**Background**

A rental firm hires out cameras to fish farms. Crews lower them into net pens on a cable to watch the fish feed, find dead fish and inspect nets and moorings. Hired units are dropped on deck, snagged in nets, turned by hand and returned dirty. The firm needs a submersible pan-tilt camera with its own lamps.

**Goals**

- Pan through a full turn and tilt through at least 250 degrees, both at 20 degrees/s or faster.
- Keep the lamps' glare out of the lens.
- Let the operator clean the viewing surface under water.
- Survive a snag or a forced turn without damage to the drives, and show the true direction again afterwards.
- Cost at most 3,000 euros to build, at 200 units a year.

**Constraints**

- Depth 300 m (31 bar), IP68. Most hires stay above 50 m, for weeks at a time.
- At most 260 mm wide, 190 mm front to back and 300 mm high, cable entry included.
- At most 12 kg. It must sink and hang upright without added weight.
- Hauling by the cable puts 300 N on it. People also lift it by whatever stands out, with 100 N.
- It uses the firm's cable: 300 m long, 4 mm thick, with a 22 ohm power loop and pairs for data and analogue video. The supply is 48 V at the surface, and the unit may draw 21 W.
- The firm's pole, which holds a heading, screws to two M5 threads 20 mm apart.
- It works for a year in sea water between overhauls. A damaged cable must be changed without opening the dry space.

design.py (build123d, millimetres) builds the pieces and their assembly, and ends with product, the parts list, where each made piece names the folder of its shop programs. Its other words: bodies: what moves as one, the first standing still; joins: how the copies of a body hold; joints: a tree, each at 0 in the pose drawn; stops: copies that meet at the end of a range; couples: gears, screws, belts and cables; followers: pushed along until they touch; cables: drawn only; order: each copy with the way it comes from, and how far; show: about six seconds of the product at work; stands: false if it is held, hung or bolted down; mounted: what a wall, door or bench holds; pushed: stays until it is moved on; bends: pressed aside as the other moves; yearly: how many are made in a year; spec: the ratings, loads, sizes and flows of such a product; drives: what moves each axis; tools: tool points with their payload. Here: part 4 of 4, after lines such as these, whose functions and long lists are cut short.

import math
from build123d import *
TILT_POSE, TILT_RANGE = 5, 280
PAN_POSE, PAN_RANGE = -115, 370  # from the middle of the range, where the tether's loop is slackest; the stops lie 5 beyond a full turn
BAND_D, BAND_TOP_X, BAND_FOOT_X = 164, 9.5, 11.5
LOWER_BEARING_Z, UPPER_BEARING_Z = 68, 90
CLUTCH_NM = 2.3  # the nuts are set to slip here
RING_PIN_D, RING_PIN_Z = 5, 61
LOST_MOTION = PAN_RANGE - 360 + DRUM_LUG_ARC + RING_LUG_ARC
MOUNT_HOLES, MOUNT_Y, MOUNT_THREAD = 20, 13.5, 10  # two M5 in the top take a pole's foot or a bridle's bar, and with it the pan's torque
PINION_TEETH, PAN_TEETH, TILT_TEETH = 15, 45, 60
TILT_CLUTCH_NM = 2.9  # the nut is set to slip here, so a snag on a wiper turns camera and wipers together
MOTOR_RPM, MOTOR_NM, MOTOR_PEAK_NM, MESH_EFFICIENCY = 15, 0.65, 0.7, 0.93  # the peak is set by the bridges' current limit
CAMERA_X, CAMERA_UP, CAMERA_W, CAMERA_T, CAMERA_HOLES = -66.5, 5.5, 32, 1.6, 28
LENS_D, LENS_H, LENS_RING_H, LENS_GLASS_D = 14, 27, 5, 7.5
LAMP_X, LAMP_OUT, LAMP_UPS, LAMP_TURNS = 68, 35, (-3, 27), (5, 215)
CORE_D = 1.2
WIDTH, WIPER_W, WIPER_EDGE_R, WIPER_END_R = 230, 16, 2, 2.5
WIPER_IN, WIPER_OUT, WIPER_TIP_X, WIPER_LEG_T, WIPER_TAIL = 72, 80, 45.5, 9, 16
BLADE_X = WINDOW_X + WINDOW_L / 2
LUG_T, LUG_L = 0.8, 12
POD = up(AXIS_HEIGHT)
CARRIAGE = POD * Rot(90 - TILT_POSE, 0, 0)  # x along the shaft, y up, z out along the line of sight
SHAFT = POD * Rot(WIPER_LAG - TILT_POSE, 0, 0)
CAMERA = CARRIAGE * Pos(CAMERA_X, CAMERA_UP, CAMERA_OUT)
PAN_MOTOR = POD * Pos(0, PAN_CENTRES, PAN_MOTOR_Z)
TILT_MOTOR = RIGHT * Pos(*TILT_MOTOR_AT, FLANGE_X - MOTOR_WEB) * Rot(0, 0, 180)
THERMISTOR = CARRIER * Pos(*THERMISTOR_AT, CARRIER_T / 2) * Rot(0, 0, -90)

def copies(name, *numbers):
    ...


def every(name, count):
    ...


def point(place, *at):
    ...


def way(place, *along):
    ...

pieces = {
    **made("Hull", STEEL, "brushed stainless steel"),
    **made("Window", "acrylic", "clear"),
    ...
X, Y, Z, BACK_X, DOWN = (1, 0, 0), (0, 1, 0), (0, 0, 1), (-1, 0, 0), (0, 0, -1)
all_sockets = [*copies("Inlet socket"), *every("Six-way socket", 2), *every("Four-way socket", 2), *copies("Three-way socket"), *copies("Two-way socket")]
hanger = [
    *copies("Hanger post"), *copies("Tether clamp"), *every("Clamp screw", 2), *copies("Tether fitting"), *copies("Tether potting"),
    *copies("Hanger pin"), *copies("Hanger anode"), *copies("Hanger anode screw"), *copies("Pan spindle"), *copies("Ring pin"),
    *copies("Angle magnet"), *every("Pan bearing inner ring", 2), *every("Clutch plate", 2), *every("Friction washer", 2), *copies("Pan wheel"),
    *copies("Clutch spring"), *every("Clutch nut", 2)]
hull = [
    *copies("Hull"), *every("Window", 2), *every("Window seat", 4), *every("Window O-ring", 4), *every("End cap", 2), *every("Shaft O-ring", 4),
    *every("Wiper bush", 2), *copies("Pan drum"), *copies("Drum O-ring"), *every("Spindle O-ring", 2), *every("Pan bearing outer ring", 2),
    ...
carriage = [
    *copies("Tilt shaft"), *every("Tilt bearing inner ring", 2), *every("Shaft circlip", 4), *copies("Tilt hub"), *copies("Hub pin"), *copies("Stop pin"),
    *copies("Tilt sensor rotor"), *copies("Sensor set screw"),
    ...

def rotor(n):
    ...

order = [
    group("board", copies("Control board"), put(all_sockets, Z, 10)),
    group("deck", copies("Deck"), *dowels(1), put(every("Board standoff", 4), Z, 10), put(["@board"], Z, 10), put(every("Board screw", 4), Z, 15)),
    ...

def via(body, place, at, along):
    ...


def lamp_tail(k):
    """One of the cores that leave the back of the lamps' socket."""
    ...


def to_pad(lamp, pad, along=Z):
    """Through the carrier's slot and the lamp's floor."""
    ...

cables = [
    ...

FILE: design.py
    {"d": CORE_D, "finish": "black plastic", "through": [  # to the lower lamp
        lamp_tail(1.5), via("carriage", CARRIAGE, (LAMP_X - 12.5, 22, 16), (-0.4, 0, 1)), via("carriage", CARRIAGE, (LAMP_X - 13.6, 17, 20.5), (0, -1, 0)),
        via("carriage", CARRIAGE, (LAMP_X - 13.6, -5, 18), (0, -1, -0.1)), via("carriage", CARRIAGE, (LAMP_X - 7, -11.5, 18), X), *to_pad(0, 0)]},
    {"d": CORE_D, "finish": "black plastic", "through": [  # back from the upper lamp
        lamp_tail(0.5), via("carriage", CARRIAGE, (LAMP_X - 7, 30, 15), (0.6, 1, 0.3)), *to_pad(1, 1)]},
    {"d": CORE_D, "finish": "black plastic", "through": [  # from the lower lamp on to the upper one
        *to_pad(0, 1, DOWN)[::-1], via("carriage", CARRIAGE, (LAMP_X - 8.5, -8, 19), BACK_X), via("carriage", CARRIAGE, (LAMP_X - 13.6, -2, 21), (0, 1, 0.3)),
        via("carriage", CARRIAGE, (LAMP_X - 13.6, 14, 22.5), Y), via("carriage", CARRIAGE, (LAMP_X - 13.6, 26, 20), (0, 1, -0.4)), *to_pad(1, 0)]},
    {"d": CORE_D, "finish": "white plastic", "through": [  # the thermistor's two fine cores, as one
        lamp_tail(-1), via("carriage", CARRIAGE, (LAMP_X - 10, 25.5, 24), Z), via("carriage", THERMISTOR, (-LUG_L, 0, 1.2), X)]},
]


def joint_torque(motor_nm, ratio):
    return round(motor_nm * ratio * MESH_EFFICIENCY, 1)


PAN_RATIO, TILT_RATIO = PAN_TEETH / PINION_TEETH, TILT_TEETH / PINION_TEETH
PAN_TRAVEL = [side * PAN_RANGE / 2 - PAN_POSE for side in (-1, 1)]
TILT_TRAVEL = [side * TILT_RANGE / 2 - TILT_POSE for side in (-1, 1)]
RING_TRAVEL = [side * LOST_MOTION / 2 for side in (-1, 1)]
CENTRE = point(POD, 0, 0, 0)

product = {
    "name": "Submersible pan-tilt pen camera",
    "yearly": 200,
    "pieces": pieces,
    "bodies": {"hanger": hanger, "hull": hull, "carriage": carriage, "stop ring": copies("Stop ring"), "pan rotor": rotor(1), "tilt rotor": rotor(2)},
    "joins": [
        ["Angle magnet-1", "Pan spindle-1", "glue"],
        *(["Hanger pin-1", part, "press"] for part in ("Hanger post-1", "Pan spindle-1")),
        ["Tether fitting-1", "Tether clamp-1", "clamp"],
        ["Tether potting-1", "Tether fitting-1", "glue"],
        *([f"Lamp potting-{n}", f"Lamp body-{n}", "glue"] for n in (1, 2)),
        ["Grommet-1", "Drive plate-1", "press"],
        *([ring, "Pan spindle-1", "press"] for ring in every("Pan bearing inner ring", 2)),
        ["Ring pin-1", "Pan spindle-1", "press"],
        *([part, "Camera board-1", "solder"] for part in (*copies("Camera capacitor"), *every("Camera connector", 2))),
        ["Lens holder-1", "Camera board-1", "glue"],
        ["Lens glass-1", "Lens barrel-1", "glue"],
        ["Tilt bearing outer ring-1", "Service plate-1", "press"],
        ["Tilt bearing outer ring-2", "Drive plate-1", "press"],
        ["Frame dowel-1", "Drive plate-1", "press"],
        ["Sensor pin-1", "Service plate-1", "press"],
        *([f"Rail dowel-{n}", "Deck-1" if n < 5 else "Pan bridge-1", "press"] for n in range(1, 9)),
        *([f"Pinion bush-{n}", f"Pinion-{n}", "press"] for n in (1, 2)),
        *([f"Pinion axle-{n}", bearer, "press"] for n, bearer in ((1, "Pan yoke-1"), (2, "Gear cover-1"))),
        *(["Hub pin-1", part, "press"] for part in ("Tilt hub-1", "Tilt shaft-1")),
        ["Stop pin-1", "Tilt hub-1", "press"],
        *([f"Wiper bush-{n}", f"End cap-{n}", "press"] for n in (1, 2)),
        *([f"Blade pin-{n}", f"Wiper arm-{(n + 1) // 2}", "press"] for n in range(1, 5)),
        *([socket, "Control board-1", "solder"] for socket in all_sockets),
        *([socket.replace("socket", "plug"), socket, "press"] for socket in all_sockets),  # held by their friction locks
        ["Four-way plug-3", "Lamp socket-1", "press"],
    ],
    "joints": [
        {"name": "pan", "type": "hinge", "on": "hanger", "moves": "hull", "at": point(POD, 0, 0, UPPER_BEARING_Z), "axis": Z, "range": PAN_TRAVEL},
        {"name": "tilt", "type": "hinge", "on": "hull", "moves": "carriage", "at": CENTRE, "axis": BACK_X, "range": TILT_TRAVEL},
        {"name": "stop ring", "type": "hinge", "on": "hanger", "moves": "stop ring", "at": point(POD, 0, 0, RING_PIN_Z), "axis": Z, "range": RING_TRAVEL},
        {"name": "pan rotor", "type": "hinge", "on": "hull", "moves": "pan rotor", "at": point(PAN_MOTOR, 0, 0, 0), "axis": Z},
        {"name": "tilt rotor", "type": "hinge", "on": "hull", "moves": "tilt rotor", "at": point(TILT_MOTOR, 0, 0, 0), "axis": BACK_X},
    ],
    # At both ends of the pan the drum's lug has pushed the stop ring onto its pin
    "stops": [{"joint": joint, "at": end, "between": pair} for joint, travel, pair in (
        ("pan", PAN_TRAVEL, ["Stop ring-1", "Ring pin-1"]), ("stop ring", RING_TRAVEL, ["Stop ring-1", "Ring pin-1"]),
        ("tilt", TILT_TRAVEL, ["Stop pin-1", "Drive plate-1"])) for end in travel],
    "followers": [{"joint": "stop ring", "between": ["Stop ring-1", "Pan drum-1"], "pushed": True}],
    "bends": [[f"Wiper blade-{n}", f"Window-{n}"] for n in (1, 2)],
    "couples": [
        {"follows": "pan rotor", "drive": "pan", "ratio": PAN_RATIO, "between": ["Pinion-1", "Pan wheel-1"]},
        {"follows": "tilt rotor", "drive": "tilt", "ratio": -TILT_RATIO, "between": ["Pinion-2", "Tilt wheel-1"]},
    ],
    "drives": [
        {"joint": joint, "by": [f"Gear motor-{n}", f"Motor shaft-{n}"],
         "rated": joint_torque(MOTOR_NM, ratio), "peak": joint_torque(MOTOR_PEAK_NM, ratio), "speed": 6 * MOTOR_RPM / ratio}
        for n, joint, ratio in ((1, "pan", PAN_RATIO), (2, "tilt", TILT_RATIO))],
    "tools": [{"on": "Lens barrel-1", "at": point(CAMERA, 0, 0, CAMERA_T + LENS_H), "payload_kg": 0}],  # it carries only its camera and lamps
    "cables": cables,
    "order": order,
    "show": [
        {"light": True, "seconds": 0.5},
        {"move": {"tilt": 70}, "seconds": 1},
        {"move": {"pan": 60, "tilt": -110}, "seconds": 2},
        {"move": {"pan": 185, "tilt": -20}, "seconds": 1.5},
        {"move": {"pan": 0, "tilt": 0}, "seconds": 2},
    ],
    "stands": False,
    # It hangs by this fitting. The user's pole or bridle bar, on the two M5 beside it, keeps the hanger from turning
    "mounted": ["Tether fitting-1"],
    "spec": {
        "size": [WIDTH, BAND_D, None], "grams": 11000, "volts": 48, "watts": 21, "ip": 68, "mates": [["Hanger post-1", f"holes {MOUNT_HOLES}"]],
        "loads": [
            {"in": "Hull-1", "bar": 31},  # at 300 m, from outside
            {"on": "Hull-1", "newtons": 300, "way": DOWN, "at": point(POD, 0, 0, -BAND_D / 2)},  # three times its weight, as it is hauled out
            {"on": "Wiper arm-2", "newtons": 100, "way": way(SHAFT, 0, -1, 0), "at": point(SHAFT, BLADE_X, -WIPER_OUT, 0)},  # lifted by one wiper
            {"joint": "pan", "newton_metres": CLUTCH_NM},
            {"joint": "tilt", "newton_metres": TILT_CLUTCH_NM}]},
}
